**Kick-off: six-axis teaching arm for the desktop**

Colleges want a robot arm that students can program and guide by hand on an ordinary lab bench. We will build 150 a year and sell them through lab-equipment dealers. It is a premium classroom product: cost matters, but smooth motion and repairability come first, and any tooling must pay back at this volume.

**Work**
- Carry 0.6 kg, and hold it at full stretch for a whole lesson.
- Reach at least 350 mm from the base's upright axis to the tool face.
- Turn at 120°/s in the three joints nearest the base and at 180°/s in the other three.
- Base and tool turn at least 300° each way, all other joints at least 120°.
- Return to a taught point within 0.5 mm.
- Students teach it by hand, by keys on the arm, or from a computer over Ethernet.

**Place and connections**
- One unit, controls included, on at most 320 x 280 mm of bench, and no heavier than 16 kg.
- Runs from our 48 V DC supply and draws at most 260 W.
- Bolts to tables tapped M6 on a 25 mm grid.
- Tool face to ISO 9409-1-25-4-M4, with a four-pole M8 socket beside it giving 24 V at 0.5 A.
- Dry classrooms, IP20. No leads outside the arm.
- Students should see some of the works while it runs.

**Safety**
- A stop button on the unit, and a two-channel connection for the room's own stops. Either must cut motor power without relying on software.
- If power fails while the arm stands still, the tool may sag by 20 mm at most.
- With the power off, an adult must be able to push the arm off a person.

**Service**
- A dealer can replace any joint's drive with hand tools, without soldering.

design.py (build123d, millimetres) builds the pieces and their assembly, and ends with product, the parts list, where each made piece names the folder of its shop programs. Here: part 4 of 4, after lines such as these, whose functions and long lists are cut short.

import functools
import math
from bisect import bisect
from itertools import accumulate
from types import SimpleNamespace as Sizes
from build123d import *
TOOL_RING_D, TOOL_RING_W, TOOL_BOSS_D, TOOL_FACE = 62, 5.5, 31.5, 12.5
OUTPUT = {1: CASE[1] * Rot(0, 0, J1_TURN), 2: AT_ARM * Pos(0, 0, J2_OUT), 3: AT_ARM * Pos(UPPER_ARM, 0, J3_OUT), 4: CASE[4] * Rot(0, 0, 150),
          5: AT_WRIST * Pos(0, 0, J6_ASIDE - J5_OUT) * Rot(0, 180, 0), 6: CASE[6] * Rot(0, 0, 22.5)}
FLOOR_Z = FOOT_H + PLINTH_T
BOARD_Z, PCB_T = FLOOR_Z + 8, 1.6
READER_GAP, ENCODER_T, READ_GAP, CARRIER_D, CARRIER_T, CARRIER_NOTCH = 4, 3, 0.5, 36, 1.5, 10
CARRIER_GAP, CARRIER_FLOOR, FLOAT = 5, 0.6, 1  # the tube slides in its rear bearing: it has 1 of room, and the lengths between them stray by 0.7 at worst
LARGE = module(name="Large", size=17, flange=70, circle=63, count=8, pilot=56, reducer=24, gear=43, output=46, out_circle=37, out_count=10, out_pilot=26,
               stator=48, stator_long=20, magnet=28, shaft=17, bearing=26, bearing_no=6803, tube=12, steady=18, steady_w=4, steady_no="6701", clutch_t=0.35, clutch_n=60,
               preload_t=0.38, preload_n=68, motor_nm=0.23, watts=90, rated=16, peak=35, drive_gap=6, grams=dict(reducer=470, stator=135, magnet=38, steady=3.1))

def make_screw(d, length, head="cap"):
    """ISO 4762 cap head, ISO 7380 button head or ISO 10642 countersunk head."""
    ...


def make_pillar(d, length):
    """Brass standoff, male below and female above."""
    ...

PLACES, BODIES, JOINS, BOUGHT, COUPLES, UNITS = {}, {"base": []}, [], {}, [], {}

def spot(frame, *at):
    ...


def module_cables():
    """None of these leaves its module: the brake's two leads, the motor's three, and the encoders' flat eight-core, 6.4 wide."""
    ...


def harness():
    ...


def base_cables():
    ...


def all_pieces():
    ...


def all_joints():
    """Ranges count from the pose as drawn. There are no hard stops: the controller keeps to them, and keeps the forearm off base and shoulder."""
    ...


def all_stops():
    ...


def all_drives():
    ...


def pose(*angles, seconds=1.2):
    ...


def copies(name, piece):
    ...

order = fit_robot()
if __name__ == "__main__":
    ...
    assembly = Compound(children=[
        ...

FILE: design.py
        *copies("Pillar M2x4", make_pillar(2, READER_GAP)),  # Pillar M2x4
        *copies("Pillar M2x5", make_pillar(2, CARRIER_GAP)),  # Pillar M2x5
        *copies("Pillar M2x6", make_pillar(2, LARGE.drive_gap)),  # Pillar M2x6
        *copies("Pillar M2.5x8", make_pillar(2.5, BOARD_Z - FLOOR_Z)),  # Pillar M2.5x8
        *copies("Screw M2x5", make_screw(2, 5)),  # Screw M2x5
        *copies("Screw M2x6", make_screw(2, 6)),  # Screw M2x6
        *copies("Screw M2x10", make_screw(2, 10)),  # Screw M2x10
        *copies("Screw M2.5x5", make_screw(2.5, 5)),  # Screw M2.5x5
        *copies("Screw M2.5x8", make_screw(2.5, 8)),  # Screw M2.5x8
        *copies("Screw M2.5x10", make_screw(2.5, 10)),  # Screw M2.5x10
        *copies("Screw M2.5x12", make_screw(2.5, 12)),  # Screw M2.5x12
        *copies("Screw M3x6", make_screw(3, 6)),  # Screw M3x6
        *copies("Screw M3x10", make_screw(3, 10)),  # Screw M3x10
        *copies("Screw M3x12", make_screw(3, 12)),  # Screw M3x12
        *copies("Screw M3x16", make_screw(3, 16)),  # Screw M3x16
        *copies("Screw M3x20", make_screw(3, 20)),  # Screw M3x20
        *copies("Screw M5x20", make_screw(5, 20)),  # Screw M5x20
        *copies("Button screw M3x6", make_screw(3, 6, "button")),  # Button screw M3x6
        *copies("Button screw M3x16", make_screw(3, 16, "button")),  # Button screw M3x16
        *copies("Sunk screw M3x10", make_screw(3, 10, "sunk")),  # Sunk screw M3x10
        *copies("Sunk screw M5x16", make_screw(5, 16, "sunk")),  # Sunk screw M5x16
        *copies("Sunk screw M5x20", make_screw(5, 20, "sunk")),  # Sunk screw M5x20
    ])

    product = {
        "name": "Desktop six-axis teaching arm",
        "yearly": 150,
        "pieces": all_pieces(),
        "bodies": BODIES,
        "joins": JOINS,  # every screw that goes into metal in the column and the arm is set with medium thread locker
        "joints": all_joints(),
        "stops": all_stops(),
        "couples": COUPLES,
        "drives": all_drives(),
        "tools": [{"on": "Tool flange-1", "at": spot(OUTPUT[6], 0, 0, TOOL_FACE), "payload_kg": 0.6}],
        # It is run, and guided by hand, only when bolted down: with the rear shell off, four M6 x 16 go through the plinth into the table from above,
        # and draw it onto its steel washers. J2's peak of 35 N m pulls under 250 N on a screw.
        # Its feet only keep it upright until then: they hold the stretched arm and its payload 1.5 times over.
        "carries": [{"on": ["Tool flange-1"], "newtons": 6}],
        # Rails: an outside 48 V 5.8 A supply feeds the keyed, locking inlet; through the panel's slow 6 A fuse and the rocker switch it reaches the power board.
        # There, diodes bar a reversed supply, and keep what the motors give back off the supply and the logic. The board takes 5.4 A at most, and gives
        #   48 V motor power, which the controller holds to 4 A, through a 5 A fuse, two forcibly guided relays in series and a soft start.
        #     A chopper puts the braking resistor across this rail at 54 V.
        #   48 V brake power, 0.27 A, through a contact of its own on each relay, and by no other way. It feeds the brakes and each drive's 12 V gate supply.
        #   48 V logic power, 0.75 A, which stays on; the boards step it down to 3.3 V, and the keypad board to 24 V, 0.5 A, for the tool, whose output
        #     is a self-protected switch. The rear I/O terminals are isolated, and take their 24 V from what is wired to them.
        #   5 V, 3 A, for the computer (black cable, with CAN and the state of the stop circuit) and the fan.
        # Stop: each relay's coil runs through one NC contact of the stop button, one pair of the safety terminal and a switch that a table screw closes;
        # one coil also runs through the braking resistor's thermal switch (yellow cables). At the safety terminal, outside stop
        # buttons, guard and enabling switches go in series. Any one contact drops both relays: the pins fall in and all bridges lose their gate supply,
        # whatever the firmware does, and two NC contacts empty the motor and brake rails. The reset button arms them again, but only if both have dropped;
        # the start button goes to the computer (green cables). Each drive in turn then takes up its load, turns the star's tooth off the pin, and lifts the pin
        # with 0.67 A for 50 ms. Stopped or without power, the pins stay in, and the arm is pushed through its clutches, with some 150 N at the wrist to lift J2.
        # A loom is a red and a black wire for motor power and ground (5 A), and a grey lead for logic power, brake power and CAN (1 A a core). One runs
        # from the power board to J1's drive board, a second through J1 to J2's, and on from board to board, through J2 to J5, as far as J6's.
        # From there the grey lead and the black wire go on, pin for pin, to the keypad board, whose blue lead feeds the tool socket. None passes J6.
        # Each drive board has a 9 A bridge with shunts in two legs, 5 A supply plugs and a 6.5 A motor plug. Its motor (orange leads) takes 5, 3 or 1.2 A
        # at its peak, by its size. It also switches the brake, reads both encoders, and stores the count of whole turns.
        # Each brake's two leads join the grey eight-core lead of its encoders at the reader; they are drawn ending on the reader
        # A lead of several cores is drawn as one, and without its plugs and the ties that hold it to the nearest standoff
        "cables": harness() + module_cables() + base_cables(),
        # Each module is wired and run on the bench. Each loom comes tested, with its plugs on; these pass the tubes one after the other.
        # The loom through J4 is plugged into J4 on the bench; the one through J5 into J6 while that still stands 20 short of its seat.
        # The rear shell goes on last. J4 is screwed from behind J3, so J3 comes out before J4 can be changed.
        "order": order,
        "show": [pose(0, 35, -5, 0, -30, 0), pose(0, 0, -10, 0, 10, 45, seconds=0.9), pose(100, -15, -20, 80, -40, 200, seconds=1.5),
                 pose(130, 35, -5, 0, -30, 360), pose(-50, -20, 10, -80, 10, 90, seconds=1.6), pose(0, 0, 0, 0, 0, 0, seconds=1)],
        "spec": {"grams": 12000, "volts": 48, "watts": 260, "ip": 20},
    }
